Hand-over note: crop-service contractor, visited this week

They spread fertiliser and spray on paddies and hillsides where tractors bog down. They want a folding quadcopter drone that spreads granules now and sprays once their liquid tank is fitted. With their dealers we see 400 a year.

What they need:
- 50 kg payload, 100 kg at most at take-off (their operating permit).
- Room for 50 kg of fertiliser at 0.85 kg/L, emptied in 90 s or less, over an 8 m swath from 3 m height.
- Spraying: 6 L/min in fine drops, 12 L/min when drops may be coarse.
- Five minutes' hover at full weight, and full thrust of at least 1.7 times that weight.
- It must run on the packs they own: 66.6 V nominal, 75.6 V full, 30 Ah, 13.5 kg. The body is 290 x 148 x 325 mm, lifted out upward, with a shoulder and a guide groove on each side.
- Folded by hand, without tools, into 1.4 x 1.3 x 1.1 m high on a pick-up.
- The granule container comes out without tools. It must stay put when thrown upward at 1.5 g, and the pilot must see the load left to within 1 kg.
- It is hosed down daily, and fertiliser eats plain steel. Electronics to IP67.

Cost: parts and labour of about 6,000 dollars without packs. They compare us with cheap imports, so hand work on repeated parts will lose us the order.

We are an ordinary small drone builder: assembly, test and light machining in-house. Outside we can call on foundries, plastic and rubber moulders, composite shops, sheet-metal and tube firms, machinists, extruders, printing bureaus, board assemblers and the usual catalogue suppliers.

**Design reasoning**

At 100 kg each rotor lifts 245 N in hover. I size the arms for twice that, 490 N. The rotor sits up to 850 mm from the frame, so an arm root sees 490 x 0.85 = 417 N m. That number shapes most of the structure.

**Rotor size against five minutes**

A 1.25 m rotor has 1.23 m² of disc. Ideal hover power is 245^1.5 / √(2 x 1.2 x 1.23) = 2.2 kW. With real blades I take 3.3 kW, which at 2450 rpm is 13 N m. Four of them with motor and controller losses draw about 230 A, and 80% of 30 Ah then lasts 6.3 minutes. A 1.0 m rotor would need a quarter more power and land on five minutes with nothing left for an ageing pack, so 1.25 m stays.

The motor is a bought 120 x 30 mm stator and magnet set, rated 14.4 N m and 31 N m peak. A set 25 mm long is rated 12 N m; hover at full weight would run it 8% over that, too much for the five minutes asked. The extra 5 mm cost 1.3 kg on the four motors. At 3400 rpm thrust grows with speed squared to 1.93 times hover, for 25 N m. Two 6003 bearings carry the shaft, and a retainer under the lower one takes the lift.

**Four long arms beside one short frame**

The hopper could hang under the frame. It is about 720 mm tall, so the frame would rise to some 0.9 m and the folded rear rotors to nearly 1.3 m, over the limit. I let it drop through a ladder frame instead, with the battery behind it.

The arms are longer than the frame, so front and rear arms on one side must pass each other when folded. With upright pins they would meet at the same height and block each other. I cant the pins by 18 degrees. The front arms swing back and down, the rear ones forward and up, and the rotor centres end near 350 and 790 mm above the ground. The blades swing on their pivots and lie along the arms. Folded, it measures about 1.23 x 1.12 x 0.96 m.

The cant has a price. Lift holds the front hinges against their stops but tries to fold the rear ones: 490 x sin 18° x 0.82 m = 124 N m. The latch works 77 mm from the pin, so its hook holds 1.6 kN. The catch pin lies 3 mm past the lever's centre, so load pulls the hook shut. An inductive sensor reports it.

The arm is a bought carbon tube, 50 x 46 mm. At the socket's mouth it sees 356 N m on a section modulus of 3480 mm³, 102 MPa.

**A frame that yaw cannot wring**

Yaw twists the ladder. Open channels would be simplest, but a 66 x 14.5 mm closed cell has about 45 times the torsion constant of the same walls slit open. The beams are therefore extruded 6063 boxes. Side beams carry lips beyond the cell that make a cable trough. Corners of 6061 push tongues into the cells, each held by six M6. A moulded carbon shell would be lighter, but it is hand work, and the cost aim rules it out. With 800 to 1,600 a year of each profile, extrusion dies suit corners, arm sockets and motor mounts too; the features then have to run along one direction. Hinge roots and latch levers have no such direction and are milled from 7075.

The same cost aim settles the blades. Carbon lay-up would be stiffer, but 3,200 blades a year is a lot of hand work. I mould them in PA6-GF30 with slits that core the thick neck. I estimate 6 kN of pull at full speed, so 6000 / 300 mm² = 20 MPa mean before bending. Creep and fatigue need a spin test.

**A hopper that weighs itself and cannot leave**

The hopper is rotationally moulded HDPE with a 3 mm wall: at 400 a year its tool is affordable, and fertiliser does not attack it. Its shoulders sit on three load cells, so anything that clamps it would spoil the reading. Two bought spring bolts on the side beams stand 2 mm clear of pocket floors in its sides. At 1.5 g upward, 55.6 kg gives 818 N; levered about the front saddle by 195/172 that is about 460 N a bolt.

Under it, a servo turns a toothed gate under four ports. The servo's rated 0.7 N m becomes 3.9 N m at the gate through 110:20 teeth. A stirrer with 0.6 N m keeps granules moving. The disc's vanes end at 172 mm radius; throwing 0.85 kg/s at 1200 rpm takes 0.85 x 0.172² x 126 = 3.2 N m, exactly the gear motor's rating. The 450 mm disc cannot pass the 350 mm between the side beams, so it comes off first by a wing nut.

For spraying, two bought pumps sit on the rear crossbar and feed a spinning disc under each rear rotor. At 16,000 rpm, 3.3 L/min on a 52 mm radius takes 0.055 x 0.052² x 1675 = 0.25 N m, the motor's rating. Above that flow the disc slows and the drops coarsen.

**Leads, hoses and putting it together**

Battery current crosses two bolted copper links to busbars in the gasketed tail. Each arm gets a pair of 10 mm² leads carrying 57 A in hover, a signal lead and, at the rear, an 8 mm hose. They pass through the hinge and lie coiled in the tube with 120 mm of slack, of which folding takes about 80. The motor controller is strapped to the tube just inboard of its motor, so the phase leads stay short.

The frame is bolted up first, then the tail, battery guides, load cells, hopper catches and landing gear. Arms arrive complete but for their blades and hang on one shoulder screw each. Nose electronics and shells follow, then hopper and its plug, disc, blades and pack. In service a motor comes away by its four screws: slid outward on its mount, it pulls its phase plugs out of the controller, and mount, rivets and atomiser stay where they are.

**Check against the brief**

- Payload and take-off mass: missed as fitted. The spreading aircraft alone is set at 48.9 kg, 98.9 kg loaded, but with the spray gear aboard I estimate 53.6 kg, so 103.6 kg. Until the gear is off and the rest is weighed, the load is limited to 46 kg. Atomisers and pumps must become a kit fitted only with the tank; their hoses and leads stay in the arms and end in sealed couplings, whose type and place are to be worked out. I estimate that this leaves 103.6 - 2.6 = 101.0 kg, so 1.0 kg must come off elsewhere, plus whatever the other changes add.
- Volume: 59 L needed, about 72 L estimated; to be tested with water.
- Emptying: about 51 kg/min estimated, so one minute; to be tested. The disc motor gives 400 W then, more than its size holds for long; its heat over load after load is to be worked out, and a larger one fitted if it falls short.
- Swath: to be tested. Granules leave the vanes at about 22 m/s sideways.
- Spraying: missed for a whole tank in fine drops. The flows are 6.6 L/min fine and about 16 L/min coarse by calculation, to be tested. At top speed the atomiser motors run at 420 W, also too much for long spells. 50 L at 6 L/min takes 8 minutes, so larger ones are needed; their size, from the heat they must shed, and a longer nozzle round them are to be worked out. Their tank takes the hopper's place and isn't drawn: its measures, mass and outlet must be asked of them, then its fit on saddles, catches and coupling worked out.
- Hover: the pack lasts 6.3 minutes by calculation, and the motors then run at 13 / 14.4 = 90% of their rating; their temperature is to be tested. Thrust: 1.93 times by calculation, for seconds; to be tested.
- Customer's pack: size met for the body, 290 mm between guides 292 mm apart. The brief gives no sizes for grooves, shoulders and socket, so mine must be checked against a pack. Full, it gives 75.6 V, slightly too much for motors and converters listed for 75 V, so all of them are types listed for 80 V. Whether it gives the 660 A or so that I estimate for full thrust, and still holds more than the 3400 / 60 = 57 V which that speed takes, is to be tested.
- Folding: size met as drawn, 1.23 x 1.12 x 0.96 m against 1.4 x 1.3 x 1.1 m; hand operation met, since latches, arms and blades all move without tools. One side must be folded before the other, or the empty aircraft sits back. The skids must therefore reach further back, how far to be worked out with only the front arms folded and both hopper and pack lifted out, since their weight holds the nose down.
- Hopper removal without tools: met. Disc, catches and power plug open by hand. The plug is sealed and sits outside the spreader's drum; inside it, four screws would have to come out to lower the floor. Hold-down at 1.5 g: a bolt presses 460 / (16 x 7) = 4 MPa on its pocket's floor, which HDPE bears; the moulded lip beside it is to be tested.
- Load reading within 1 kg: to be tested.
- IP67: missed for the hub board, which is only lacquered in a nose that drains. Water also reaches the radio beside it, the pumps, the flow meter and the spreader disc's motor with its driver, so these are ordered to IP67; the lamp boards in the tube ends must be potted. Sealed units, controllers and tail are designed for it, the tail with silicone round its leads and battery terminals; to be tested. I estimate the hub board's converter copper at 128 °C in 45 °C air, so that gets measured first. The board needs a sealed metal case that takes its heat; how its 18 leads enter that case is to be worked out.
- Corrosion: fertiliser dust can reach the shafts of the disc and stirrer motors and would eat plain steel, so both are ordered in stainless. Elsewhere it is mostly stainless screws, anodised aluminium and plastics; the steel and zinc faces round those two shafts, the painted rotor rings, the stators' steel, the tin-plated hinge bushes, the 420 stainless gate and pinion and the zinc-flaked hinge pins stay open until a soak in fertiliser shows which need a better coating or metal. The motors' 6003 bearings, listed without seals or stainless steel, must become sealed stainless ones.
- Cost: not costed; parts and labour must be priced against the 6,000 dollars before release. Extruded profiles, moulded blades, the rotomoulded hopper and bought motors serve it.

One more trade-off: the spreader's stud ends 44 mm above the ground, so it needs a flat landing spot. Hillsides rarely have one, so the legs must grow; the folded height leaves 1.1 - 0.96 = 0.14 m. How much of it they take is to be worked out together with the skids' reach, since a taller aircraft tips sooner.

The model that follows doesn't yet have the spray kit's couplings, the last weight saving, the larger atomiser motors, the stainless bearings, the lamp boards' potting, the hub board's case or the longer skids and legs. All of them must be in it before release.

design.py (build123d, millimetres) builds the pieces and their assembly, and ends with product, the parts list, where each made piece names the folder of its shop programs. Its other words: bodies: what moves as one, the first standing still; joins: how the copies of a body hold; joints: a tree, each at 0 in the pose drawn; stops: copies that meet at the end of a range; couples: gears, screws, belts and cables; springs: their two ends; cables: drawn only; order: each copy with the way it comes from, and how far; show: about six seconds of the product at work; bends: pressed aside as the other moves; carries: the load of its use; yearly: how many are made in a year; spec: the ratings, loads, sizes and flows of such a product; drives: what moves each axis; tools: tool points with their payload; balances: it walks, flies, swims or balances. Part 1 of 5:

FILE: design.py
"""Folding four-rotor spreading and spraying drone, 50 kg payload. The nose points to -y; +x is the aircraft's left."""
import functools
import math

from build123d import *


# ---------------------------------------------------------------- fasteners
PITCH = {3: 0.5, 4: 0.7, 5: 0.8, 6: 1, 8: 1.25, 10: 1.5}
TAP_DRILL = {3: 2.5, 4: 3.3, 5: 4.2, 6: 5, 8: 6.8, 10: 8.5}
CLEAR = {3: 3.4, 4: 4.5, 5: 5.5, 6: 6.6, 8: 9}
CAP_HEAD = {3: (5.5, 2.5), 4: (7, 3), 5: (8.5, 4), 6: (10, 5), 8: (13, 6)}  # ISO 4762: head, key
BUTTON_HEAD = {3: (5.7, 1.65, 2), 4: (7.6, 2.2, 2.5), 5: (9.5, 2.75, 3), 6: (10.5, 3.3, 4), 8: (14, 4.4, 5)}  # ISO 7380: head, height, key
LOCK_NUT = {3: (5.5, 4), 4: (7, 5), 5: (8, 6.2), 6: (10, 7), 10: (16, 11.4)}
CLINCH_HOLE, CLINCH_BODY = {3: 4.2, 4: 5.4}, {3: (6.3, 1.5), 4: (7.9, 2)}  # self-clinching nuts: hole in the sheet; diameter, height
RIVET_NUT = {4: (6, 6.9, 9), 5: (7, 7.9, 10.5), 6: (9, 9.9, 12)}  # blind rivet nuts: hole, flush head, length as set
RIVET_HOLE = 4.1
PRESS = 0.02  # holes for m6 dowels are reamed this much under size
COVE, SMALL_COVE = 1.25, 0.6  # inside corners of the mouldings: half the wall; a quarter at low ribs and round screw heads

# ---------------------------------------------------------------- layout
ARM_Z = 570  # height of the arm tubes and of the frame's middle
PAD_X, PAD_Y = 188, 269  # where each arm's axis meets the frame
FRONT_SWEEP, FRONT_REACH = 36.5, 826  # angle to the cross axis, frame to rotor
REAR_SWEEP, REAR_REACH = 38.5, 850
FOLD_CANT = 18  # front arms fold back and down, rear arms forward and up
FRONT_FOLD, REAR_FOLD = 125, 127
TUBE_D, TUBE_BORE = 50, 46
ROTOR_ANGLES = (51.5, -57, -58, -118)  # front left, front right, rear left, rear right

# ---------------------------------------------------------------- frame
BEAM_H, BEAM_WALL, BEAM_SKIN = 66, 3, 2  # height, outer web and other walls of the box sections
SIDE_X, SIDE_FLANGE, SIDE_BOX = 197, 22, 14.5  # outer face of a side beam, its width, and its closed cell; the rest is a cable trough
CROSS_Y, CROSS_FLANGE = 295, 30  # outer face of a cross member
CORNER_H, CORNER_PAD, CORNER_ROOT, TONGUE_WALL, TONGUE_PLAY = 60, 20, 14, 7, 0.5
SIDE_TONGUE, CROSS_TONGUE = (cell - BEAM_WALL - BEAM_SKIN - TONGUE_PLAY for cell in (SIDE_BOX, CROSS_FLANGE))  # the tongues fill the cells
CORNER_STEP, CORNER_END = 50, 93  # from the pad's middle to the beam's end and the tongue's end
TONGUE_SCREWS = [(s, z) for s in (60, 85) for z in (-21, 0, 21)]
SOCKET_SCREWS = [(-42, -19), (2, 43)]
DECK_Z = ARM_Z + BEAM_H / 2
CELL_LONG, CELL_PITCH, CELL_Y, CELL_IN, CELL_TOP = 96, 80, 45, 18, 25  # load cells
CELL_SCREW_Y, CELL_LEAD_Y, CELL_BUSH = 3.25, -24, 5
SADDLE_LONG, SADDLE_Y, SADDLE_SUNK, SADDLE_PLAY = 60, (9, 21), 7, 1.5  # the saddles sit in pockets of the hopper's shoulders
GUIDE_X, GUIDE_Y, GUIDE_LONG, GUIDE_DROP = 146, 142, 96, 56  # battery guides; their front ends are the hopper's back stop
GUIDE_SCREWS = [(SIDE_X - SIDE_FLANGE / 2 + CELL_SCREW_Y - GUIDE_X, y) for y in (-28, 28)]
RAIL_W, RAIL_T, RAIL_SCREWS, RAIL_PLAY, RAIL_FUNNEL = 20, 6, (-20, -44), 0.4, (20, 50)  # the pack runs down on two rails; its grooves flare so far, over this height
LOCK_D, LOCK_WING, LOCK_STUD, BATTERY_LOCK_X, BATTERY_LEDGE = 16, 20, 12, 22, 14  # turn locks
BATTERY_W, BATTERY_Y, BATTERY_Z = 290, (98, 246), (335, 660)
CLIP_Y, CLIP_W, CLIP_SKEW, CLIP_SCREWS, CLIP_ACCESS = 138, 22, 11, (-40, -70), 9
CLIP_WEB, CLIP_RIM, CLIP_RIB, CLIP_RIBS, CLIP_COVE = 2.6, 2.8, 2, (-55, -22, -8, 12), 1.4
BUMPER_D, BUMPER_AT = 10, (11, 27.6)  # each rubber cord stands 2.4 in the tube's way

# ---------------------------------------------------------------- arm hinge (x along the arm from the frame, y toward the knuckle)
ROOT_W, ROOT_LONG, ROOT_BORE, ROOT_BOLTS, ROOT_FLANGE = 56, 44, 32, 19, 12
PIN_AT, PIN_D, KNUCKLE_R, KNUCKLE_H = (30, 36), 12, 13.5, 44  # 375 N m at full thrust: 99 MPa at the bushes' edges, 91 MPa in the lug
BUSH_D, BUSH_FLANGE, BUSH_LONG = 14, 20, 17
LINER_D, LINER_BORE, LINER_SEAT, LINER_PROUD = 36, 30, 6, 0.5  # rubber rings line both mouths of the cable way; pressed together, they keep the latch taut
SLEEVE_D, SLEEVE_END, TUBE_START, SLEEVE_RIVET_X, SLEEVE_RIBS = 57, 124, 50, 108, (6.5, 9.5)
EAR_R, EAR_GAP, EAR_H = 13, KNUCKLE_H + 2.2, 70
CATCH_AT, CATCH_D, HOOK_H, HOOK_PLAY, HOOK_REACH = (30, -41), 8, 16, 0.15, 5  # the pin lies 3 past the lever's centre, so that load pulls the hook shut
LEVER_AT, LEVER_PIN, LEVER_H, LEVER_END, LEVER_SWING = (76, -38), 6, 24, 190, 12
LATCH_EAR_H, CATCH_LUG_H = 38, 32
SPRING_X, SPRING_SEAT, SPRING_LONG, SPRING_D, SPRING_WIRE, SPRING_FREE = 100, -27.5, 18, 9, 1.2, 22.5
SENSOR_X, SENSOR_FACE, SENSOR_D = 21, CATCH_AT[1] + HOOK_REACH + 0.5, 8  # set 0.5 off the hook's flat
COIL_R, COIL_X, COIL_PITCH, COIL_TURNS = 14.5, 130, 108, 4  # the loom lies coiled in the tube: 120 mm of slack, of which folding takes 80

# ---------------------------------------------------------------- arm tip (x outward from the rotor's axis, z from the tube's axis)
MOUNT_X, MOUNT_TOP, MOUNT_PLATE, MOUNT_W = (-57, 62), 29, 7, 84
TUBE_END, SLIT, MOUNT_RIVET_X = 44, 2, -46
LUG_W, LUG_Z, LUG_END, CLAMP_SCREWS, CLAMP_Z = 18, -37, 34, (-46, 2, 26), -32
FOOT_W, FOOT_Z, FOOT_X = 36, -43, (-46, 18)
MOUNT_WINDOWS, WINDOW_W, WINDOW_H = (-20, 17), 20, 32
MOTOR_BOLTS = [(x, y) for x in (-30, 30) for y in (-35, 35)]
MOTOR_D, BASE_NECK, BASE_FLOOR, BASE_RIM, BASE_WINDOWS = 132, 104, 39.5, 52, 28
TOWER_D, TOWER_TOP = 44, 87
BEARING_BORE, BEARING_D, BEARING_W, BEARING_Z = 17, 35, 10, (42, 77)  # 6003
STATOR_D, STATOR_Z, STATOR_TEETH, MAGNETS, AIR_GAP, MAGNET = 120, (55, 85), 36, 42, 0.6, 3
YOKE_BORE, YOKE_Z = STATOR_D + 2 * (AIR_GAP + MAGNET) + 0.1, (53, 88)
CAP_TOP, CAP_BOSS, CAP_SLOTS, CAP_SLOT_Z, CAP_SLOT_H, CAP_SLOT_CUTTER, CAP_SLOT_ROOT = 96, 99, 12, 90, 3, 50, 59.5
SHAFT_SEAT, SHAFT_HEAD, JOURNAL_D, CAP_HUB_Z = 18, 26, 17.006, 89  # k5 in the bearings
PILOT_D, PILOT_H = 12, 5  # centres the propeller on the shaft
SEAT_T, CLAMP_T, BLADE_PIVOT, BLADE_ROOT, BLADE_T, BLADE_SLEEVE = 8, 4, 42, 18, 16, 12
POSTS, POST_D = [(x, y) for x in (-10, 10) for y in (-17, 17)], 10
BLADE_Z = CAP_BOSS + SEAT_T + 1 + BLADE_T / 2
ROTOR_R = 625
# Radius, leading edge ahead of the pivot's line, chord, pitch angle, thickness, height of the leading edge.
# The neck keeps 300 mm2, and the sections are stacked on the line of the pull: 6 kN at 3400 rpm gives 37 MPa at most, hover 20 MPa.
BLADE_ROWS = [(66, 17, 34, 0, 15, 0), (88, 17, 38, 2, 14, 1), (110, 19, 47, 8, 11.5, 2.5), (135, 21, 62, 13, 8.5, 4.5), (162, 23, 80, 15, 6.5, 6),
              (190, 24, 82, 14, 6.2, 7), (230, 24, 72, 13, 5.8, 8), (310, 23, 64, 11, 5, 9), (400, 21, 56, 9, 4.4, 9), (490, 18, 48, 8, 3.8, 9),
              (570, 15, 40, 7, 3.2, 9), (606, 11, 30, 6, 2.8, 9), (ROTOR_R, 3, 16, 6, 2.2, 9)]
BLADE_EDGE, FOIL = 1.2, ((0, 0), (0.05, 0.5), (0.15, 0.86), (0.3, 1), (0.5, 0.9), (0.75, 0.55), (1, 0))  # share of the thickness along the chord
CORE_SLITS, CORE_SLIT_W, CORE_SLIT_FLOOR = (14, 8, 2, -4, -10, -16), 1.5, 4.2  # a solid neck would void in this nylon; narrow slits in its upper side core it
ESC_X, ESC_W, ESC_BASE_Z, ESC_FLOOR, ESC_SEAM, ESC_TOP, ESC_NOSE = (-198, -86), 64, 19, 28.2, 29, 60, -68
ESC_FINS, ESC_FIN_PITCH, ESC_FIN_GAP, ESC_FIN_X, ESC_FIN_DEEP = 9, 5.4, 3, -100, 9
ESC_SCREWS = [(x, y) for x in (-175, -140, -100) for y in (-33, 33)]
ESC_BOARD, ESC_BOARD_X, ESC_BOARD_Z = (100, 54), -141, 35
ESC_BOARD_HOLES = [(x, y) for x in (-45, 45) for y in (-22.5, 22.5)]
ESC_PORT_X, ESC_PORT = -168, (34, 24)  # cable way down into the tube
ESC_PADS = {"plus": (-176, 6), "minus": (-176, -6), "signal": (-166, 0), "lamp": (-157, 6), "atomiser": (-157, -6)}  # under the board
ATOMISER_LEADS = [(ESC_PADS["atomiser"][0] - ESC_BOARD_X + x, ESC_PADS["atomiser"][1], d) for x, d in ((-3.4, 1.5), (0, 1.5), (3.2, 1))]
HEAT_PAD, HEAT_PAD_Z, TRANSISTOR_H = (-140, -108, -20, 20), 39.9, 2.3  # over the transistors
HEAT_BOSS, HEAT_BOSS_Z = (-133, -107, -20, 20), ESC_BOARD_Z - 1  # under the board's via fields
CAN_H, CAN_X, CAN_ROOF = 20, -166.5, ESC_BOARD_Z + 22.6  # the capacitors give their heat to the roof through a pad
LEAD_D = {"plus": 6.5, "minus": 6.5, "signal": 4, "lamp": 3, "atomiser": 4}
PHASE_X, PHASE_HOLE, SUPPLY_HOLE, LAMP_LEAD_Z = -101, 3.8, 5.6, 17
PHASE_Y, PHASE_Z, PHASE_D, PHASE_BUSH, PHASE_PLUG = (-13, 0, 13), 42.2, 5, 8, 38
STRAP_X, STRAP_SLOTS, STRAP_GAP = (-181, -134), (-166, -149), 0.6
LENS_D, LENS_TIP, LENS_FLUTES, LENS_SPIGOT, LAMP_BOARD_D = 54, 76, 24, 6, 49
STALK_X, STALK_D, STALK_Z, STALK_BOLT_Z = -14, 28, (-54, -204), -68
STALK_SCREWS, STALK_WAY, CUP_D, CUP_END = [(x, y) for x in (-40, 12) for y in (-13, 13)], 16, 46, -80
NOZZLE_D, NOZZLE_SEAM, NOZZLE_INLET, NOZZLE_END, NOZZLE_SCREW_Z = 54, -242, -254, -275, -237
NOZZLE_FLUTES, NOZZLE_FLUTE_R, NOZZLE_FLUTE_Z = 12, 23, -201
SPINNER_D, SPINNER_Z, SPINNER_RIBS = 104, -291, 12

# ---------------------------------------------------------------- landing gear
LEG_D, LEG_WALL, PAD_R, PAD_LONG, PAD_BORE = 28, 1.5, 31, 44, 27.4
LEG_BEND = 62
LEG_TOP, LEG_KNEE = (175, 280, 526), (241, 348, 150)
FOOT_OUT, FOOT_IN, SKID_ARCH = (261, 322, PAD_R), (261, 208, PAD_R), (248, 102, 113)
PAD_AT = 252
SOCKET_Z, SOCKET_BOLT_Z = 482, (514, 493)
BAR_Z, BAR_D, BAR_WALL, BAR_END = 243, 20, 1.5, 206
TEE_LONG, TEE_BRANCH, TEE_WALL, TEE_GAP = 58, 58, 3.2, 0.3
TEE_WEB_SCREWS, TEE_BAR_SCREW = [(-27, 18), (-22, -20)], -46
RADAR_W, RADAR_H, RADAR_T, RADAR_AT, RADAR_LEAN, RADAR_SCREWS = 62, 66, 20, (-22, 36), 8, (-14, 6)
CHEEK_T, CHEEK_SCREWS, CHEEK_CLAMP = 8, [(34, -30), (60, -30)], (17, 9)
PUMP_TRAY_Z, PUMP_AT, METER_Y, MANIFOLD = 258, (130, 292), 266, (56, 40, 52)
PORT_SEAT = 26  # countersunk seat of an O-ring 20 x 2
METER_SCREWS, MANIFOLD_SCREWS = [(x, y) for x in (-22, 22) for y in (-27, 27)], (-14, 14)

# ---------------------------------------------------------------- hopper and spreader
HOPPER_WALL, HOPPER_X, HOPPER_FRONT, HOPPER_BACK = 3, 170, -255, 90
SHOULDER_Z, SHOULDER_X, SHOULDER_FRONT, HOPPER_TOP = 632, 220, -273, 861
SPREADER_Y, SPOUT_D, SPOUT_Z, SPOUT_SCREW_Z = -25, 116, (152, 169.5), 161
SPOUT_PLAY = 0.9  # all round, for the scatter of a rotational moulding
FILLER_Y, FILLER_D, FILLER_H, LID_LOCK_Y = -58, 200, 12, -184
LID_HINGE_Y, LID_HINGE_Z, LID_RIVETS, LID_OPEN = 64, 869, (-15, 15), 100
DRUM_WALL, DRUM_Z, DRUM_R, BOX_X, BOX_W, BOX_TOP = 2.5, 87, 82, -113, 86, SPOUT_Z[1]
PAYLOAD_LEAD, PAYLOAD_PLUG = (-88, 150), 38  # the payload's socket in the drum's wall, and how far its plug stands out
DRUM_SCREWS = [(36, -76), (84, 0), (36, 76), (-100, 45)]
FLOOR_T, GATE_T, GATE_R, GATE_BORE, GATE_SWING = 4, 1.5, 77, 74, 32
GATE_PORTS, GATE_PORT_R, GATE_PORT_ANGLE = (-108, -36, 36, 108), (43, 73), 28  # none lies under the servo's box
GEAR_MODULE, GATE_TEETH, PINION_TEETH = 1.5, 110, 20
SERVO_X = -GEAR_MODULE * (GATE_TEETH + PINION_TEETH) / 2
MAST_D, MAST_TOP, MAST_PCD, MAST_SLOT_Z = 50, 256, 64, 136
SERVO_Z, SERVO_HOLES = 99.5, [(SERVO_X + x, y) for x in (-5, 5) for y in (-14.65, 34.85)]  # standard servo, ears 49.5 x 10
DISC_BREAK = 0.3  # on both edges of the rim, which is taken in the hand
DISC_D, DISC_Z, DISC_T, VANES, VANE_R, VANE_H, VANE_W, VANE_RIVETS, VANE_ANGLE = 450, 58.5, 1.5, 4, (36, 172), 15, 24, (60, 150), -85
DISC_MOTOR_D, DISC_MOTOR_LONG, HUB_PIN, HUB_PIN_Z = 40, 92, 3, 73
WING_R, WING_T, WING_H = 30, 6, 12  # the disc's nut turns by hand
PAYLOAD_HUB, PAYLOAD_HUB_X, LEAD_NOTCH = (38, 52, 14), -65, (7, 3.4)  # the hub stands on the floor, and comes out with the works

# ---------------------------------------------------------------- hopper catches: a spring bolt on each side beam holds the hopper down
HOLD_Y, HOLD_BITE, HOLD_PLAY = -90, 13, 2  # the bolt reaches so far into its pocket, and stands clear of the floor so that the cells still weigh
HOLD_BOLT, HOLD_BEVEL, HOLD_STROKE, HOLD_STEM, HOLD_KNOB = 16, 15, 16, 6, (20, 18)
HOLD_CASE, HOLD_WALL, HOLD_FLANGE, HOLD_PITCH = 40, 3, (58, 5), 44
HOLD_PEG, HOLD_PEG_HOLE, HOLD_PEG_PITCH = 4, 4.4, 20
HOLD_POCKET_W, HOLD_POCKET_DEEP, HOLD_POCKET_BACK, HOLD_POCKET_R, HOLD_LIP_R = 36, 18, 6, 4, 6
HOLD_AXIS, HOLD_END = HOLD_WALL + HOLD_BOLT / 2, HOLD_CASE - SIDE_FLANGE / 2
HOLD_TIP = HOPPER_X - HOLD_BITE - (SIDE_X - SIDE_FLANGE / 2)

# ---------------------------------------------------------------- nose and tail (half plans: x, y)
SHELL_WALL, NOSE_SEAM, NOSE_FLOOR, NOSE_BACK, NOSE_SIDE_END = 2.5, 574, 520, -277, -356
NOSE_WAIST = [(88, -451), (158, -410), (174, -396), (190, -381), (199, -335), (192, -250)]
NOSE_EAVES = [(87, -449), (155, -406), (161, -378), (185, -367), (196, -333), (189, -250)]
NOSE_CHIN = [(86, -429), (151, -393), (168, -382), (183, -370), (195, -335), (188, -250)]
EAVES_Z, BROW_Z, CROWN_Z, ANTENNA_Z, ANTENNA_AT = 612, 633, 660, 627, (162, -316)
NICHE_W, NICHE_BACK, NICHE_LEAN, CAMERA_Z = 110, -410, 1, 546
NOSE_POSTS, POST_TOP, TRAY_Z, TRAY_T = [(x, y) for x in (-92, 92) for y in (-392, -322)], 631, 529, 2
TRAY_SCREWS = [(x, z) for x in (-70, 70) for z in (552, 586)]
TAIL_W, TAIL_Z, TAIL_DEEP, TAIL_PLATE, TAIL_SEAL = 276, (472, 628), 64, 3, 2
TAIL_SCREWS, MODULE_SCREWS, MODULE_Z = [(s * x, z) for s in (-1, 1) for x, z in ((70, 488), (96, 611))], (-56, 56), 514
TAIL_PORT_X, HEAVY_LEADS_Z, LIGHT_LEADS_Z = 90, MODULE_Z + 5, MODULE_Z - 7
CONVERTER, CONVERTER_AT = (44, 22, 16), (58, 612)
PORT = (44, 26)  # cable ways through the front cross member and the tail plate
POWER_BOARD, POWER_HOLES, BUSBAR, BUSBAR_Z = (172, 56), [(x, z) for x in (-50, 50) for z in (-23, 23)], (124, 12, 4), 12
PLUG_X, PLUG_Z, PLUG_POLES, PLUG_HOLE, CONNECTOR_POSTS, CONNECTOR_SCREWS = 71, 13, 10, 4.5, (20, -20), (-52, 52)
PLUG_H, POWER_GAP, POST_H, POST_SPIGOT, LINK_W, LINK_T, CONNECTOR_Y, CONNECTOR_Z = 24, 4, 14, 5, 16, 3, CROSS_Y - CELL_IN, DECK_Z + 6
SPRAY_MODULE = (96, 42, 26)
TAPS = {"spray": (-2.5, 2.5, 2), "payload": (2.5, 7.5, 23), "left avionics": (-36, -41, 23), "right avionics": (36, 41, 23)}  # x of plus and minus, z
HUB_BOARD, HUB_AT, HUB_HOLES = (72, 80), (42, -352), [(x, y) for x in (-31, 31) for y in (-35, 35)]
HUB_SOCKETS = {name: (x, y) for y, row in ((29, ("front right", "front left")), (19, ("rear right", "rear left")),
               (9, ("right cell", "left cell", "front cell")), (-1, ("supply", "radar")), (-11, ("radio", "pilot", "camera")))
               for name, x in zip(row, (-20, 0, 20))} | {"rear radar": (-10.5, 9), "right cell": (-21, 9)}
PILOT_AT, PILOT_HOLES = (-42, -352), [(x, y) for x in (-32, 32) for y in (-30, 30)]  # flight controller
BOARD_T, CAMERA_SCREWS, CAMERA_LEAD = 1.6, (-34, 34), 8
LINK_Y = CROSS_Y + TAIL_PLATE + POWER_GAP + BOARD_T + BUSBAR[2] + POST_H  # where the battery's links are bolted on
NOSE_DRAINS = [(s * 126, -440, 563) for s in (1, -1)]
NOSE_PANEL, NOSE_PANEL_RIBS, NOSE_FLOOR_DRAIN = (80, -394, -318), (-27, 27), (0, -402)
LINK_ANTENNA, LINK_ANTENNA_AT = (14, 50, 2), (122, -365)  # behind the plastic of the nose's floor


# ================================================================ sketch and hole helpers
def polar(r, angle):
    return r * math.cos(math.radians(angle)), r * math.sin(math.radians(angle))


def outline(points, plane=Plane.XY):
    """A face through the points (u, v) or (u, v, corner radius), on the plane."""
    corners, count = [], len(points)
    for k, p in enumerate(points):
        at, before, after = (Vector(q[0], q[1]) for q in (p, points[k - 1], points[(k + 1) % count]))
        if len(p) < 3 or not p[2]:
            corners.append((at,))
            continue
        a, b = (before - at).normalized(), (after - at).normalized()
        half = math.acos(a.dot(b)) / 2
        reach = p[2] / math.tan(half)
        corners.append((at + a * reach, at + (a + b).normalized() * (p[2] / math.sin(half) - p[2]), at + b * reach))
    edges = []
    for corner, following in zip(corners, corners[1:] + corners[:1]):
        if len(corner) == 3:
            edges.append(Edge.make_three_point_arc(*corner))
        if (following[0] - corner[-1]).length > 1e-6:
            edges.append(Edge.make_line(corner[-1], following[0]))
    face = Face(Wire(edges))
    return plane * (face if face.normal_at().Z > 0 else -face)


def both(half):
    """The whole of an outline that is symmetric about u = 0."""
    return list(half) + [(-p[0], *p[1:]) for p in reversed(half) if p[0]]


def rect(u0, u1, v0, v1, r=0):
    return [(u0, v0, r), (u1, v0, r), (u1, v1, r), (u0, v1, r)]


def inset(points, by):
    """The outline moved inward; corner radii follow."""
    if not by:
        return list(points)
    flat = [Vector(p[0], p[1]) for p in points]
    turn = math.copysign(1, sum(a.cross(b).Z for a, b in zip(flat, flat[1:] + flat[:1])))
    moved = []
    for k, p in enumerate(points):
        a, b = (flat[k] - flat[k - 1]).normalized(), (flat[(k + 1) % len(flat)] - flat[k]).normalized()
        at = flat[k] + Vector(-a.Y - b.Y, a.X + b.X) * (turn * by / (1 + a.dot(b)))
        moved.append((at.X, at.Y, max(p[2] - by * turn * math.copysign(1, a.cross(b).Z), 0.5) if len(p) > 2 and p[2] else 0))
    return moved


def at_x(x):
    """u is y, v is z, the normal +x."""
    return Plane.YZ.offset(x)


def at_y(y):
    """u is x, v is z, the normal -y."""
    return Plane.XZ.offset(-y)


def at_z(z):
    return Plane.XY.offset(z)


def lofted(levels, plane=at_z):
    """A ruled solid through (height, outline) pairs."""
    return Solid.make_loft([outline(points, plane(h)).outer_wire() for h, points in levels], ruled=True)


def drafted(points, half, plane):
    """A prism that is widest at its middle, with one degree of draft each way."""
    ends = inset(points, half * math.tan(math.radians(1)))
    return lofted([(-half, ends), (0, points), (half, ends)], plane)


def spun(points, axis=Axis.Z):
    """A solid of revolution from (radius, height) points."""
    return Solid.revolve(outline(points, Plane.XZ), 360, Axis.Z).moved(Plane(axis.position, z_dir=axis.direction).location)


def rod(d, start, end):
    way = Vector(end) - Vector(start)
    return Solid.make_cylinder(d / 2, way.length, Plane(start, z_dir=way))


def creases(part, hollow=True, over=28):
    """The edges at which faces meet in a hollow, or else in a ridge, and turn by more than so many degrees."""
    normals, found = {}, []
    for face in part.faces():
        for edge in face.edges():
            normal = face.normal_at(edge @ 0.5)
            other = normals.setdefault(edge, normal)
            if normal.get_angle(other) > over and (normal.cross(edge % 0.5).dot(other) > 0) == hollow:
                found.append(edge)
    return ShapeList(found)


def drilled(d, depth, spots, way):
    """Plain holes from each spot along the way."""
    add([rod(d, spot, Vector(spot) + Vector(way).normalized() * depth) for spot in spots], mode=Mode.SUBTRACT)


def blind(d, depth, spots, way):
    """Holes that end in the drill's point."""
    add([spun([(0, 0), (d / 2, 0), (d / 2, depth), (0, depth + 0.3 * d)], Axis(spot, way)) for spot in spots], mode=Mode.SUBTRACT)


def tapped(size, depth, spots, way):
    """Blind threads at their major diameter, with the tap drill's run-out below."""
    core, floor = TAP_DRILL[size] / 2, depth + 2.5 * PITCH[size]
    shape = [(0, 0), (size / 2, 0), (size / 2, depth), (core, depth), (core, floor), (0, floor + 0.6 * core)]
    add([spun(shape, Axis(spot, way)) for spot in spots], mode=Mode.SUBTRACT)


def lead_in(d, by, spots, way):
    """45 degree chamfers at the mouths of holes."""
    add([spun([(0, 0), (d / 2 + by, 0), (d / 2 - 0.2, by + 0.2), (0, by + 0.2)], Axis(spot, way)) for spot in spots], mode=Mode.SUBTRACT)


def rivet_nut_holes(size, depth, spots, way):
    """Holes for blind rivet nuts, countersunk for their flush heads."""
    hole, head, _ = RIVET_NUT[size]
    drilled(hole, depth, spots, way)
    lead_in(hole, (head - hole) / 2, spots, way)


UP, DOWN, EAST, WEST, AFT, FORE = (0, 0, 1), (0, 0, -1), (1, 0, 0), (-1, 0, 0), (0, 1, 0), (0, -1, 0)


# ================================================================ hopper
def saddle_pockets(wall):
    """A pocket in each side shoulder and a rebate under the front one, all open the way that the mould draws."""
    top, half = SHOULDER_Z + SADDLE_SUNK + wall, SADDLE_LONG / 2 + SADDLE_PLAY + wall
    inner = SIDE_X - SIDE_FLANGE / 2 + SADDLE_Y[0] - SADDLE_PLAY - wall
    with BuildPart() as pockets:
        for s in (1, -1):
            extrude(outline(rect(s * inner, s * (SHOULDER_X + 20), CELL_Y - half, CELL_Y + half), at_z(SHOULDER_Z - 10)), top - SHOULDER_Z + 10)
        fillet(pockets.edges(), 2 + wall)
        back = HOPPER_FRONT - 0.2 + wall
        extrude(outline([(-300, SHOULDER_Z - 10), (back, SHOULDER_Z - 10), (back, top, 1 + wall), (-300, top)], at_x(-SHOULDER_X)), 2 * SHOULDER_X)
    return pockets.part


def hold_pockets(wall):
    """A pocket for a spring bolt in each side: a level floor, and a roof at 45 degrees that sheds the granules inside."""
    floor, back, reach = DECK_Z + HOLD_WALL - HOLD_PLAY, HOPPER_X - HOLD_POCKET_DEEP, 2 * HOLD_POCKET_DEEP
    section = [(back, floor), (back + reach, floor), (back + reach, floor + HOLD_POCKET_BACK + reach), (back, floor + HOLD_POCKET_BACK)]
    with BuildPart() as pockets:
        extrude(outline(inset(section, -wall), at_y(HOLD_Y)), HOLD_POCKET_W / 2 + wall, both=True)
        fillet(pockets.edges(), HOLD_POCKET_R + wall)
        mirror(about=Plane.YZ)
    return pockets.part


@functools.cache
def hopper_body(wall=0, past=0):
    """The hopper's outside, or with a wall its inside; past lengthens spout and filler."""
    back = HOPPER_BACK
    plan = both([(116, HOPPER_FRONT, 22), (HOPPER_X, -186, 40), (HOPPER_X, back, 22)])
    with BuildPart() as bin_:
        extrude(outline(inset(plan, wall), at_z(SPOUT_Z[0])), 520)
        bowl = [(-20, 133), (140, 209), (176, 234), (222, 274), (300, 372), (300, 700), (-20, 700)]
        bowl = inset(bowl, wall)
        bowl = [(0, bowl[0][1] + (bowl[1][1] - bowl[0][1]) * -bowl[0][0] / (bowl[1][0] - bowl[0][0])), *[(*p[:2], 90) for p in bowl[1:4]], bowl[4][:2], bowl[5][:2], (0, 700)]
        add(spun(bowl, Axis((0, SPREADER_Y, 0), UP)), mode=Mode.INTERSECT)
        chin = [(0, 100), (368 - wall * 1.05, 100), (368 + 200 - wall * 1.05, 700), (0, 700)]  # the front leans in toward the throat
        add(spun(chin, Axis((0, 208, 0), UP)), mode=Mode.INTERSECT)
        add(hold_pockets(wall), mode=Mode.SUBTRACT)
        fillet([e for e in creases(bin_.part, hollow=False) if DECK_Z - HOPPER_WALL < e.center().Z < SHOULDER_Z], HOLD_LIP_R - wall)
    with BuildPart() as shoulders:
        plans = [(SHOULDER_Z - 20, [(146, SHOULDER_FRONT - 3), (SHOULDER_X, -132), (SHOULDER_X, back + 4)]),
            (SHOULDER_Z + 240, [(116, SHOULDER_FRONT + 23), (SHOULDER_X, -47.6), (SHOULDER_X, back + 4)])]
        add(lofted([(z, inset(both(half), wall)) for z, half in plans]))
        roof = inset(both([(SHOULDER_X + 30, SHOULDER_Z), (SHOULDER_X + 30, 715), (80, 830)]), wall)
        extrude(outline(roof, at_y(200)), 600, mode=Mode.INTERSECT)
        brow = inset([(-340, 600), (200, 600), (200, 815), (-208, 815), (-340, 660)], wall)
        extrude(outline(brow, at_x(-300)), 600, mode=Mode.INTERSECT)
        fillet(shoulders.edges(), 9 - wall)
    with BuildPart() as neck:
        extrude(outline(inset(both([(102, -216, 14), (171, -84, 30), (171, back - 2, 14)]), wall), at_z(700)), HOPPER_TOP - 700 - wall)
        fillet(neck.edges().group_by(Axis.Z)[-1], 6 - wall)
    with BuildPart() as body:
        add([bin_.part, shoulders.part, neck.part])
        add(rod(SPOUT_D - 2 * wall, (0, SPREADER_Y, SPOUT_Z[0] - past + wall), (0, SPREADER_Y, 200)))
        r, deck, rim = FILLER_D / 2, HOPPER_TOP - wall, HOPPER_TOP + FILLER_H + past - wall
        add(spun([(0, 840), (r + 8, 840), (r + 8, deck), (r - wall, deck, 4 + wall), (r - wall, rim), (0, rim)], Axis((0, FILLER_Y, 0), UP)))
        if wall:  # the wall runs evenly round the corner under the shoulders
            ledge = [(x, min(y, back - 3), r) for x, y, r in plan]
            add(lofted([(SHOULDER_Z + 1, inset(ledge, wall + 0.2)), (SHOULDER_Z + wall + 0.2, inset(ledge, 1))]))
            extrude(outline([(back - 7, 809), (back - 3, 809), (back - 3, 811.5), (back - 5.2, 814), (back - 7, 814)], at_x(-100)), 200)
            top = SHOULDER_Z + SADDLE_SUNK + wall  # the melt gathers in the corners over the saddles
            rise = (top - plans[0][0]) / (plans[1][0] - plans[0][0])
            rim = both([(x0 + (x1 - x0) * rise, y0 + (y1 - y0) * rise, 9) for (x0, y0), (x1, y1) in zip(plans[0][1], plans[1][1])])
            room = lofted([(z, inset(rim, wall + by)) for z, by in ((top - 30, 1.7), (top - 0.1, 1.7), (top + 3, -0.6))])
            add(saddle_pockets(wall).moved(Pos(0, 0, 2.8)) - room, mode=Mode.SUBTRACT)
        add(saddle_pockets(wall), mode=Mode.SUBTRACT)
        if not past:
            extrude(outline(rect(-300, 300, -300, 300), at_z(SPOUT_Z[0])), -50, mode=Mode.SUBTRACT)
    return body.part


def spout_screws(r):
    return [((polar(r, a)[0], SPREADER_Y + polar(r, a)[1], SPOUT_SCREW_Z), (*polar(-1, a), 0)) for a in (-110, 0, 110)]


def make_hopper():
    with BuildPart() as hopper:
        add(hopper_body())
        add(hopper_body(HOPPER_WALL, 20), mode=Mode.SUBTRACT)
        for spot, way in spout_screws(SPOUT_D / 2):
            rivet_nut_holes(4, 8, [spot], way)
        drilled(RIVET_HOLE, 8, [(x, LID_HINGE_Y + 12, HOPPER_TOP + 1) for x in LID_RIVETS], DOWN)
        rivet_nut_holes(6, 8, [(0, LID_LOCK_Y, HOPPER_TOP)], DOWN)
    return hopper.part


# ================================================================ nose
@functools.cache
def nose_top_body(wall=0):
    """Outside of the upper nose shell, or with a wall the room under it."""
    def tier(levels):
        return lofted([(z, inset(both(plan), wall)) for z, plan in levels])

    brow = [(86, -447.5), (157, -378), (141, -346), (141, -252)]
    crown = [(85, -446), (118, -402), (118, -254)]
    plinth = [(120, -362), (184, -358), (194, -332), (187, -251)]
    with BuildPart() as hump:
        add(tier([(600, crown), (CROWN_Z + 5, [(82, -443), (114, -400), (114, -254)])]))
        with BuildSketch(at_x(-150)):
            with BuildLine():
                arc = ThreePointArc((-456 + wall, 622 - wall), (-400, CROWN_Z - 9 - wall), (-335, CROWN_Z - wall))
                Polyline(arc @ 1, (-240, CROWN_Z - 16 - wall), (-240, 590), (-456 + wall, 590), arc @ 0)
            make_face()
        extrude(amount=300, mode=Mode.INTERSECT)
    with BuildPart() as body:
        add(tier([(NOSE_SEAM, NOSE_WAIST), (EAVES_Z - wall, NOSE_EAVES)]))
        add(tier([(600, brow), (BROW_Z - wall, [(x - 1.5, y + 1.5) for x, y in brow])]))
        add(tier([(EAVES_Z - 1 - 2 * wall, plinth), (ANTENNA_Z - wall, [(118, -346), (176, -344), (185, -328), (176, -253)])]))
        add(hump.part)
        if wall:
            fillet([e for e in creases(body.part, hollow=False) if e.center().Z > NOSE_SEAM + 1 and e.center().Y < NOSE_BACK], COVE)
        else:
            fillet(creases(body.part), COVE)
    return body.part


def nose_vents(start=-440, end=-374):
    """The two slots in the brow, opening out by a degree toward the front."""
    out = (end - start) * math.tan(math.radians(1))
    return [lofted([(start, rect(s * (113 - out), s * (148 + out), 617 - out, 627 + out)), (end, rect(s * 113, s * 148, 617, 627))], at_y) for s in (1, -1)]


def nose_wells(wall=0):
    """Sunk seats for the four screws; with a wall, the bosses round them."""
    return [spun([(0, POST_TOP + SHELL_WALL - wall), (5 + wall, POST_TOP + SHELL_WALL - wall, SMALL_COVE + wall), (6 + wall, 675), (0, 675)], Axis((x, y, 0), UP)) for x, y in NOSE_POSTS]


def nose_top_openings():
    """What is left open at the back, and over the arm roots."""
    return [lofted([(560, rect(-220, 220, NOSE_BACK + 1, -200)), (680, rect(-220, 220, NOSE_BACK - 1, -200))]),
            lofted([(570, rect(-220, 220, NOSE_SIDE_END, -210)), (607, rect(-220, 220, NOSE_SIDE_END + 1, -210))])]


@functools.cache
def nose_top_room():
    with BuildPart() as room:
        add(nose_top_body(SHELL_WALL))
        add(nose_wells(SHELL_WALL), mode=Mode.SUBTRACT)
        fillet([e for e in creases(room.part, hollow=False) if e.is_closed], COVE)  # roots of the bosses
    return room.part


def make_nose_top():
    with BuildPart() as shell:
        add(nose_top_body())
        add([nose_top_room(), *nose_wells(), *nose_top_openings(), *nose_vents()], mode=Mode.SUBTRACT)
        drilled(CLEAR[4], SHELL_WALL, [(x, y, POST_TOP) for x, y in NOSE_POSTS], UP)
        drilled(12, SHELL_WALL, [(s * ANTENNA_AT[0], ANTENNA_AT[1], ANTENNA_Z) for s in (1, -1)], DOWN)
    return shell.part


def niche_back(z):
    return NICHE_BACK - (z - NOSE_FLOOR) * math.tan(math.radians(NICHE_LEAN))


CAMERA_PLANE = Plane((0, niche_back(CAMERA_Z), CAMERA_Z), x_dir=EAST, z_dir=(0, *polar(-1, NICHE_LEAN)))


@functools.cache
def nose_bottom_body(wall=0):
    """Outside of the lower nose shell, or with a wall the room in it."""
    lean, half = wall * 1.08, NICHE_W / 2 + wall
    with BuildPart() as body:
        add(lofted([(NOSE_FLOOR + wall, inset(both(NOSE_CHIN), 8 + wall * 0.4)), (NOSE_FLOOR + 8 + wall * 0.6, inset(both(NOSE_CHIN), lean * 0.75)),
            (NOSE_SEAM, inset(both(NOSE_WAIST), lean))]))
        niche = [(NOSE_FLOOR - 1, half), (558 + wall * 0.4, half - 1), (NOSE_SEAM if wall else 571, half - 14 - wall * 0.6)]
        add(lofted([(z, rect(-x, x, -470, niche_back(z) + wall)) for z, x in niche]), mode=Mode.SUBTRACT)  # open below
        if wall:
            for turn in (40, 30):  # floor and niche, then the shallow folds of the cheeks
                fillet([e for e in creases(body.part, hollow=False, over=turn) if e.center().Z < NOSE_SEAM - 1 and e.center().Y < NOSE_BACK], COVE)
        else:
            fillet(creases(body.part), COVE)
    return body.part


def nose_bottom_openings():
    half = [(130, -298), (130, -312), (160, NOSE_SIDE_END + 12), (170, NOSE_SIDE_END), (230, NOSE_SIDE_END), (230, -200)]
    return [lofted([(NOSE_FLOOR - 2, both(half)), (NOSE_SEAM + 2, inset(both(half), -1))])]


@functools.cache
def nose_bottom_room():
    with BuildPart() as room:
        add(nose_bottom_body(SHELL_WALL))
        add([spun([(0, NOSE_FLOOR), (8.4, NOSE_FLOOR), (8, TRAY_Z), (0, TRAY_Z)], Axis((x, y, 0), UP)) for x, y in NOSE_POSTS], mode=Mode.SUBTRACT)
        fillet([e for e in creases(room.part, hollow=False) if e.is_closed], COVE)  # roots of the bosses
    return room.part


def nose_bottom_wells():
    well = [(0, NOSE_FLOOR), (5.8, NOSE_FLOOR), (5.5, TRAY_Z - SHELL_WALL, COVE), (CLEAR[4] / 2, TRAY_Z - SHELL_WALL), (CLEAR[4] / 2, TRAY_Z), (0, TRAY_Z)]
    return [spun(well, Axis((x, y, 0), UP)) for x, y in NOSE_POSTS]


def nose_bottom_holes():
    """Drilled after moulding: diameter, mouth, direction, depth. Three drains, the camera's screws and its lead."""
    camera = [(CLEAR[3], x) for x in CAMERA_SCREWS] + [(CAMERA_LEAD, 0)]
    drains = [(6, Vector(at), Vector(AFT), 28) for at in NOSE_DRAINS] + [(6, Vector(*NOSE_FLOOR_DRAIN, NOSE_FLOOR - 1), Vector(UP), 7)]
    return drains + [(d, CAMERA_PLANE.from_local_coords((x, 0, 1)), -CAMERA_PLANE.z_dir, 7) for d, x in camera]


def nose_panel():
    """The low ribs that frame three fields on the nose's underside."""
    half, front, back = NOSE_PANEL
    edges = (-half, *NOSE_PANEL_RIBS, half)
    with BuildPart() as ribs:
        extrude(outline(rect(-half - 1, half + 1, front - 1, back + 1, 5), at_z(NOSE_FLOOR)), -1.5)
        extrude([outline(rect(a + 1, b - 1, front + 1, back - 1, 3), at_z(NOSE_FLOOR)) for a, b in zip(edges, edges[1:])], -1.5, mode=Mode.SUBTRACT)
    return ribs.part


def make_nose_bottom(drill=True):
    with BuildPart() as shell:
        add([nose_bottom_body(), nose_panel()])
        fillet(creases(shell.part).filter_by_position(Axis.Z, NOSE_FLOOR - 0.1, NOSE_FLOOR + 0.1), SMALL_COVE)  # roots of the ribs
        add([nose_bottom_room(), *nose_bottom_openings(), *nose_bottom_wells()], mode=Mode.SUBTRACT)
        for d, at, along, depth in nose_bottom_holes() if drill else ():
            drilled(d, depth, [at], along)
    return shell.part


# ================================================================ propeller blade (origin at its pivot; hand 1 turns anticlockwise)
def blade_station(row, hand):
    """Places a point of the section: s from 0 at the leading edge to 1 at the trailing edge, h above the camber line."""
    r, lead, chord, pitch, thick, rise = row
    camber = 0.04 * chord * min(pitch / 12, 1)

    def place(s, h):
        run, drop = polar(s * chord, pitch)
        return Vector(r - BLADE_PIVOT, hand * (lead - run), rise - drop + 4 * camber * s * (1 - s) + h)
    return place


def blade_section(row, hand):
    place, thick = blade_station(row, hand), row[4]
    upper, lower = ([place(s, side * (BLADE_EDGE + (thick - BLADE_EDGE) * t) / 2) for s, t in FOIL] for side in (1, -1))
    steps = [s for s, _ in FOIL]
    return Wire([Edge.make_spline(upper, parameters=steps), Edge.make_line(upper[-1], lower[-1]), Edge.make_spline(lower, parameters=steps),
        Edge.make_line(lower[0], upper[0])])


def blade_pockets(side):
    """Cores out the root between its eye and its rim."""
    with BuildPart() as pockets:
        plan = rect(-BLADE_ROOT + 3.5, 22, -BLADE_ROOT + 3.5, BLADE_ROOT - 3.5)
        plan = [(*p[:2], 11.5 if p[0] < 0 else 2) for p in plan]
        add(lofted([(side * 2, inset(plan, 0.15)), (side * (BLADE_T / 2 + 1), plan)]))
        add(spun([(0, 0), (10, 0), (9.7, side * BLADE_T), (0, side * BLADE_T)]), mode=Mode.SUBTRACT)
        add(lofted([(0, rect(-30, 30, -1.6, 1.6)), (side * BLADE_T, rect(-30, 30, -1.3, 1.3))]), mode=Mode.SUBTRACT)
    return pockets.part


def blade_slits(hand):
    """They core the neck from above, along the pull, and run out where the blade is thin enough."""
    def floor(row, y, height):
        s = (row[1] - y) / polar(row[2], row[3])[0]
        (s0, t0), (s1, t1) = next(pair for pair in zip(FOIL, FOIL[1:]) if s <= pair[1][0])
        thick = BLADE_EDGE + (row[4] - BLADE_EDGE) * (t0 + (t1 - t0) * (s - s0) / (s1 - s0))
        return blade_station(row, hand)(s, height - thick / 2)

    slits, half = [], CORE_SLIT_W / 2
    for y in CORE_SLITS:
        floors = [floor(row, y, CORE_SLIT_FLOOR) for row in BLADE_ROWS[:5]] + [floor(BLADE_ROWS[5], y, BLADE_ROWS[5][4] + 2)]
        slits.append(lofted([(p.X, [(p.Y - half, p.Z), (p.Y + half, p.Z), (p.Y + half + 0.3, p.Z + 17), (p.Y - half - 0.3, p.Z + 17)]) for p in floors], at_x))
    return slits


def make_blade(hand=1):
    plan = [(-BLADE_ROOT, -BLADE_ROOT, 15), (24.5, -BLADE_ROOT, 1), (24.5, BLADE_ROOT, 1), (-BLADE_ROOT, BLADE_ROOT, 15)]
    with BuildPart() as blade:
        add(Solid.make_loft([blade_section(row, hand) for row in BLADE_ROWS]))
        add(drafted(plan, BLADE_T / 2, at_z))
        add([blade_pockets(1), blade_pockets(-1), *blade_slits(hand)], mode=Mode.SUBTRACT)
        drilled(BLADE_SLEEVE + 0.2, BLADE_T, [(0, 0, -BLADE_T / 2)], UP)
    return blade.part


# ================================================================ landing gear
def skid_points():
    """Corners of the left skid's centre line, from the front socket to the rear one."""
    half = [LEG_TOP, LEG_KNEE, FOOT_OUT, FOOT_IN, SKID_ARCH]
    return [Vector(x, -y, z) for x, y, z in half] + [Vector(p) for p in reversed(half)]


def on_leg(z):
    """The front left leg's axis at a height."""
    top, knee = skid_points()[:2]
    return top + (knee - top) * ((top.Z - z) / (top.Z - knee.Z))


LEG_WAY = (on_leg(0) - on_leg(100)).normalized()
TEE_PLANE = Plane(on_leg(BAR_Z), x_dir=EAST, z_dir=Vector(EAST).cross(-LEG_WAY))  # its normal points forward
TEE_LEG = Vector(LEG_WAY.X, -math.sqrt(1 - LEG_WAY.X ** 2), 0)  # the leg's way in that plane


def skid_holes():
    """Cross holes for the socket bolts and the tees: diameter, middle, direction."""
    front = [(CLEAR[5], on_leg(z), Vector(AFT)) for z in SOCKET_BOLT_Z] + [(CLEAR[3], on_leg(BAR_Z), -TEE_PLANE.z_dir)]
    return front + [(d, Vector(p.X, -p.Y, p.Z), Vector(w.X, -w.Y, w.Z)) for d, p, w in front]

def make_skid():
    with BuildPart() as skid:
        with BuildLine() as path:
            FilletPolyline(*skid_points(), radius=LEG_BEND)
        with BuildSketch(Plane(skid_points()[0], z_dir=LEG_WAY)):
            Circle(LEG_D / 2)
            Circle(LEG_D / 2 - LEG_WALL, mode=Mode.SUBTRACT)
        sweep(path=path.wire())
        for d, at, way in skid_holes():
            drilled(d, 2 * LEG_D, [at - way * LEG_D], way)
    return skid.part


def make_foot_pad():
    with BuildPart() as pad:
        half = [(PAD_BORE / 2, PAD_LONG / 2 - 5), (LEG_D / 2 + 0.4, PAD_LONG / 2), (PAD_R - 6, PAD_LONG / 2 - 1, 3), (PAD_R, 14, 4), (PAD_R, 9.5, 1),
            (PAD_R - 3, 8.5, 0.8), (PAD_R - 3, 6.5, 0.8), (PAD_R, 5.5, 1)]
        add(spun(half + [(p[0], -p[1], *p[2:]) for p in reversed(half)]))
    return pad.part


def socket_leg(z):
    """The leg's axis at a height, measured from the corner's pad."""
    return on_leg(z) - Vector(PAD_X, -PAD_Y, ARM_Z)


def make_leg_socket(hand=1):
    top, bottom, flange = -CORNER_H / 2, SOCKET_Z - ARM_Z, 8
    with BuildPart() as socket:
        extrude(outline([(-49, -38, 4), (14, -38, 10), (14, 9, 4), (9, 18, 6.5), (9, 49, 3), (-5, 49, 3), (-5, 30, 6.5), (-33, -2, 6.5), (-49, -10, 4)], at_z(top)), -flange)
        extrude(outline([(-49, -38, 4), (14, -38, 10), (14, 9, 10), (-33, 9, 4), (-33, -28, 6.5), (-49, -28, 4)], at_z(top - flange)), bottom - top + flange)
        extrude(outline([(-60, top - flange), (-49, top - flange), (-25, bottom), (-60, bottom)], at_y(20)), 70, mode=Mode.SUBTRACT)  # gusset
        extrude(outline([(9, top - 2 * flange), (20, top - 2 * flange), (20, bottom), (1, bottom)], at_x(-60)), 90, mode=Mode.SUBTRACT)
        with Locations(Pos(0, 0, top) * Rot(0, 0, -FRONT_SWEEP) * Pos(39, 0, 0)):
            Box(82, 160, 12, mode=Mode.SUBTRACT)  # clears the hinge root
        drilled(LEG_D + 0.2, 80, [socket_leg(LEG_TOP[2])], LEG_WAY)
        drilled(CLEAR[6], flange, [(x, y, top) for x, y in SOCKET_SCREWS], DOWN)
        for z in SOCKET_BOLT_Z:
            drilled(CLEAR[5], 22, [(socket_leg(z).X, -38, z - ARM_Z)], AFT)
            drilled(5, 60, [(socket_leg(z).X, -38, z - ARM_Z)], AFT)
        if hand < 0:
            mirror(about=Plane.YZ, mode=Mode.REPLACE)
    return socket.part


def tee_screws():
    """Place and half height of the four bosses of a tee."""
    return [((x, y), 5) for x, y in TEE_WEB_SCREWS] + [((0, 0), LEG_D / 2 + 4.5), ((TEE_BAR_SCREW, 0), BAR_D / 2 + 4.5)]


def tee_bores():
    return [rod(LEG_D, TEE_LEG * -40, TEE_LEG * 40), rod(BAR_D, (-TEE_BRANCH - 5, 0, 0), (0, 0, 0))]


def make_tee_half(side=1):
    leg, bar, half = LEG_D / 2 + TEE_WALL, BAR_D / 2 + TEE_WALL, TEE_LONG / 2
    across = Vector(-TEE_LEG.Y, TEE_LEG.X)
    ends = [TEE_LEG * half - across * 60, TEE_LEG * half + across * 30, TEE_LEG * -half + across * 30, TEE_LEG * -half - across * 60]
    plan = [(-TEE_BRANCH, ends[0].Y + 2), (ends[1].X, ends[1].Y), (ends[2].X, ends[2].Y), (-TEE_BRANCH, ends[3].Y + 1)]
    with BuildPart() as tee:
        add([rod(2 * leg, TEE_LEG * -40, TEE_LEG * 40), rod(2 * bar, (-TEE_BRANCH - 4, 0, 0), (0, 0, 0))])
        extrude(outline([(-44, 8), (-44, -8), (-24, -27, 4), (-5, -26), (-12, 24), (-29, 25, 4)]), 3)
        for (x, y), high in tee_screws():
            add(spun([(0, 0), (4.3, 0), (4, high), (0, high)], Axis((x, y, 0), UP)))
        add(lofted([(TEE_GAP, plan), (24, inset(plan, 0.5))]), mode=Mode.INTERSECT)
        add(tee_bores(), mode=Mode.SUBTRACT)
        drilled(CLEAR[3], 25, [(x, y, 0) for (x, y), _ in tee_screws()], UP)
        if side < 0:
            mirror(about=Plane.XY, mode=Mode.REPLACE)
    return tee.part


def make_crossbar():
    with BuildPart() as bar:
        add(rod(BAR_D, (-BAR_END, 0, 0), (BAR_END, 0, 0)))
        drilled(BAR_D - 2 * BAR_WALL, 2 * BAR_END, [(-BAR_END, 0, 0)], EAST)
        drilled(CLEAR[3], 2 * BAR_D, [(s * (on_leg(BAR_Z).X + TEE_BAR_SCREW), 0, BAR_D) for s in (1, -1)], DOWN)
    return bar.part


def radar_screws():
    return [(RADAR_AT[0] + polar(v, 90 - RADAR_LEAN)[0], RADAR_AT[1] + polar(v, 90 - RADAR_LEAN)[1]) for v in RADAR_SCREWS]


def make_radar_cheek():
    with BuildPart() as cheek:
        extrude(outline([(-32, 14, 6), (-17, -10, 8), (-17, -37, 3), (68, -37, 4), (68, -23, 4), (25, -20, 4), (25, CHEEK_CLAMP[1], 2), (10, CHEEK_CLAMP[1], 2),
            (-12, 52, 6), (-27, 52, 6)]), CHEEK_T)
        drilled(BAR_D + 0.1, CHEEK_T, [(0, 0, 0)], UP)
        extrude(outline(rect(0, 30, -1, 1)), CHEEK_T, mode=Mode.SUBTRACT)
        extrude(outline(rect(-9, 22, -30, -20, 4)), CHEEK_T, mode=Mode.SUBTRACT)
        drilled(CLEAR[4], CHEEK_T, [(u, v, 0) for u, v in radar_screws() + CHEEK_SCREWS], UP)
        drilled(CLEAR[4], CHEEK_CLAMP[1], [(*CHEEK_CLAMP, CHEEK_T / 2)], FORE)
        tapped(4, 9, [(CHEEK_CLAMP[0], -1, CHEEK_T / 2)], FORE)
    return cheek.part


# ================================================================ centre frame
def root_bolts(cant):
    """The hinge root's four bolts, across and up, when it is canted."""
    return [polar(ROOT_BOLTS * math.sqrt(2), 45 + 90 * k + cant) for k in range(4)]


def corner_section(sweep):
    """Section of a corner: a pad square to the arm, and a tongue that fills each beam's cell."""
    side, cross, slope = SIDE_X - PAD_X, PAD_Y - CROSS_Y, math.tan(math.radians(sweep))
    back = CORNER_PAD / math.cos(math.radians(sweep))
    web_x, web_y, step, end = side - BEAM_WALL, cross + BEAM_WALL, CORNER_STEP - 0.3, CORNER_END
    inner_x, inner_y, waist = web_x - SIDE_TONGUE, web_y + CROSS_TONGUE, cross + 22
    plan = [(cross * slope, cross, 1), (26 * slope, 26, 1), (side, 34, 4), (side, step, 0.5), (web_x, step, 0.5), (web_x, end, 1.5), (inner_x, end, 1.5),
            (inner_x, step, 0.5), (side - CORNER_ROOT, step, 0.5), (side - CORNER_ROOT, (side - CORNER_ROOT + back) / slope, 3),
            (waist * slope - back, waist, 3), (8 - step, waist, 3), (2 - step, inner_y, 3), (-end, inner_y, 1.5), (-end, web_y, 1.5), (-step, web_y, 0.5), (-step, cross, 0.5)]
    plane = at_z(-CORNER_H / 2)
    return (outline(plan, plane) - outline(rect(3.5 - end, -step, web_y + TONGUE_WALL, inner_y - 3.5, 1), plane)).face()


def make_corner(sweep=FRONT_SWEEP):
    out, across = Vector(*polar(1, -sweep)), Vector(*polar(1, 90 - sweep))
    with BuildPart() as corner:
        extrude(corner_section(sweep), CORNER_H)
        drilled(ROOT_BORE, CORNER_PAD + 6, [(0, 0, 0)], -out)
        tapped(6, 13, [across * u + Vector(0, 0, v) for cant in (FOLD_CANT, -FOLD_CANT) for u, v in root_bolts(cant)], -out)  # one set for each side of the aircraft
        drilled(6, SIDE_TONGUE, [(SIDE_X - PAD_X - BEAM_WALL, s, z) for s, z in TONGUE_SCREWS], WEST)
        drilled(6, TONGUE_WALL, [(-s, PAD_Y - CROSS_Y + BEAM_WALL, z) for s, z in TONGUE_SCREWS], AFT)
        for side in (1, -1):
            tapped(6, 14, [(x, y, side * CORNER_H / 2) for x, y in SOCKET_SCREWS], (0, 0, -side))
    return corner.part


def beam_section(plane, cell, flange, inward=1):
    """A closed box, since yaw twists the frame, with lips out to the flange's width; the web's outer face lies on u = 0."""
    h, skin = BEAM_H / 2, BEAM_SKIN
    lips = [(flange, skin - h, 0.5), (cell, skin - h, 0.5), (cell, h - skin, 0.5), (flange, h - skin, 0.5)] if flange > cell else []
    outer, inner = [(0, -h, 1), (flange, -h, 1), *lips, (flange, h, 1), (0, h, 1)], rect(BEAM_WALL, cell - skin, skin - h, h - skin, 0.5)
    return (outline([(inward * u, v, r) for u, v, r in outer], plane) - outline([(inward * u, v, r) for u, v, r in inner], plane)).face()


def cross_member_nuts(rear):
    """Rivet nuts in the top wall, for the battery connector or the front load cell."""
    return [(x, CELL_IN, BEAM_H / 2) for x in CONNECTOR_SCREWS] if rear else [(s * CELL_PITCH / 2, CELL_IN + CELL_SCREW_Y, BEAM_H / 2) for s in (1, -1)]


def make_cross_member(rear=False):
    half = PAD_X - CORNER_STEP
    with BuildPart() as beam:
        extrude(beam_section(at_x(-half), CROSS_FLANGE, CROSS_FLANGE), 2 * half)
        drilled(CLEAR[6], BEAM_WALL, [(side * (PAD_X - s), 0, z) for side in (1, -1) for s, z in TONGUE_SCREWS], AFT)
        rivet_nut_holes(4, BEAM_SKIN, cross_member_nuts(rear), DOWN)
        if rear:
            drilled(3, BEAM_WALL, [(x, 0, z) for x, z in POWER_HOLES], AFT)
        else:
            extrude(outline(rect(-PORT[0] / 2, PORT[0] / 2, -PORT[1] / 2, PORT[1] / 2, 8), at_y(CROSS_FLANGE)), CROSS_FLANGE, mode=Mode.SUBTRACT)
            rivet_nut_holes(5, BEAM_WALL, [(x, 0, z - ARM_Z) for x, z in TRAY_SCREWS], AFT)
    return beam.part


def hinge_place(side, end):
    """An arm's root: side 1 is the left, end -1 the front. y points to the knuckle."""
    sweep = FRONT_SWEEP if end < 0 else REAR_SWEEP
    heading = end * sweep if side > 0 else 180 - end * sweep
    roll = {(1, -1): -FOLD_CANT, (-1, -1): 180 + FOLD_CANT, (1, 1): 180 - FOLD_CANT, (-1, 1): FOLD_CANT}[side, end]
    return Pos(side * PAD_X, end * PAD_Y, ARM_Z) * Rot(0, 0, heading) * Rot(roll, 0, 0)


def spot(place, *at):
    return (place * Pos(*at)).position


def way(place, *along):
    return spot(place, *along) - place.position


def folded_tube(side, end):
    """Where the folded arm's axis passes its clip, and its direction."""
    folded = hinge_place(side, end) * Pos(*PIN_AT) * Rot(0, 0, FRONT_FOLD if end < 0 else REAR_FOLD) * Pos(-PIN_AT[0], -PIN_AT[1])
    along = way(folded, *EAST)
    return folded.position + along * ((end * CLIP_Y - folded.position.Y) / along.Y), along


CLIP_REACH = round(folded_tube(1, -1)[0].X - SIDE_X)


def clip_place(side, end):
    at, along = folded_tube(side, end)
    away = Vector(0, along.Z, -along.Y).normalized()
    return Plane((side * (SIDE_X + CLIP_REACH), at.Y, at.Z), x_dir=(side, 0, 0), z_dir=away).location


def side_beam_clips():
    return [spot(clip_place(1, end), -CLIP_REACH, 0, z) - Vector(SIDE_X, 0, ARM_Z) for end in (1, -1) for z in CLIP_SCREWS]


def side_beam_nuts():
    """Rivet nuts in the top wall, for the load cell, the battery guide and the hopper's catch."""
    spots = [CELL_Y + s * CELL_PITCH / 2 for s in (1, -1)] + [GUIDE_Y + y for _, y in GUIDE_SCREWS] + [HOLD_Y + s * HOLD_PITCH / 2 for s in (1, -1)]
    return [Vector(CELL_SCREW_Y - SIDE_FLANGE / 2, y, BEAM_H / 2) for y in spots]


def side_beam_pegs():
    """Holes in the top wall that locate the hopper's catch."""
    return [Vector(CELL_SCREW_Y - SIDE_FLANGE / 2, HOLD_Y + s * HOLD_PEG_PITCH / 2, BEAM_H / 2) for s in (1, -1)]


CELL_LEAD = Vector(-(SIDE_BOX + SIDE_FLANGE) / 2 + 0.5, CELL_LEAD_Y, BEAM_H / 2)
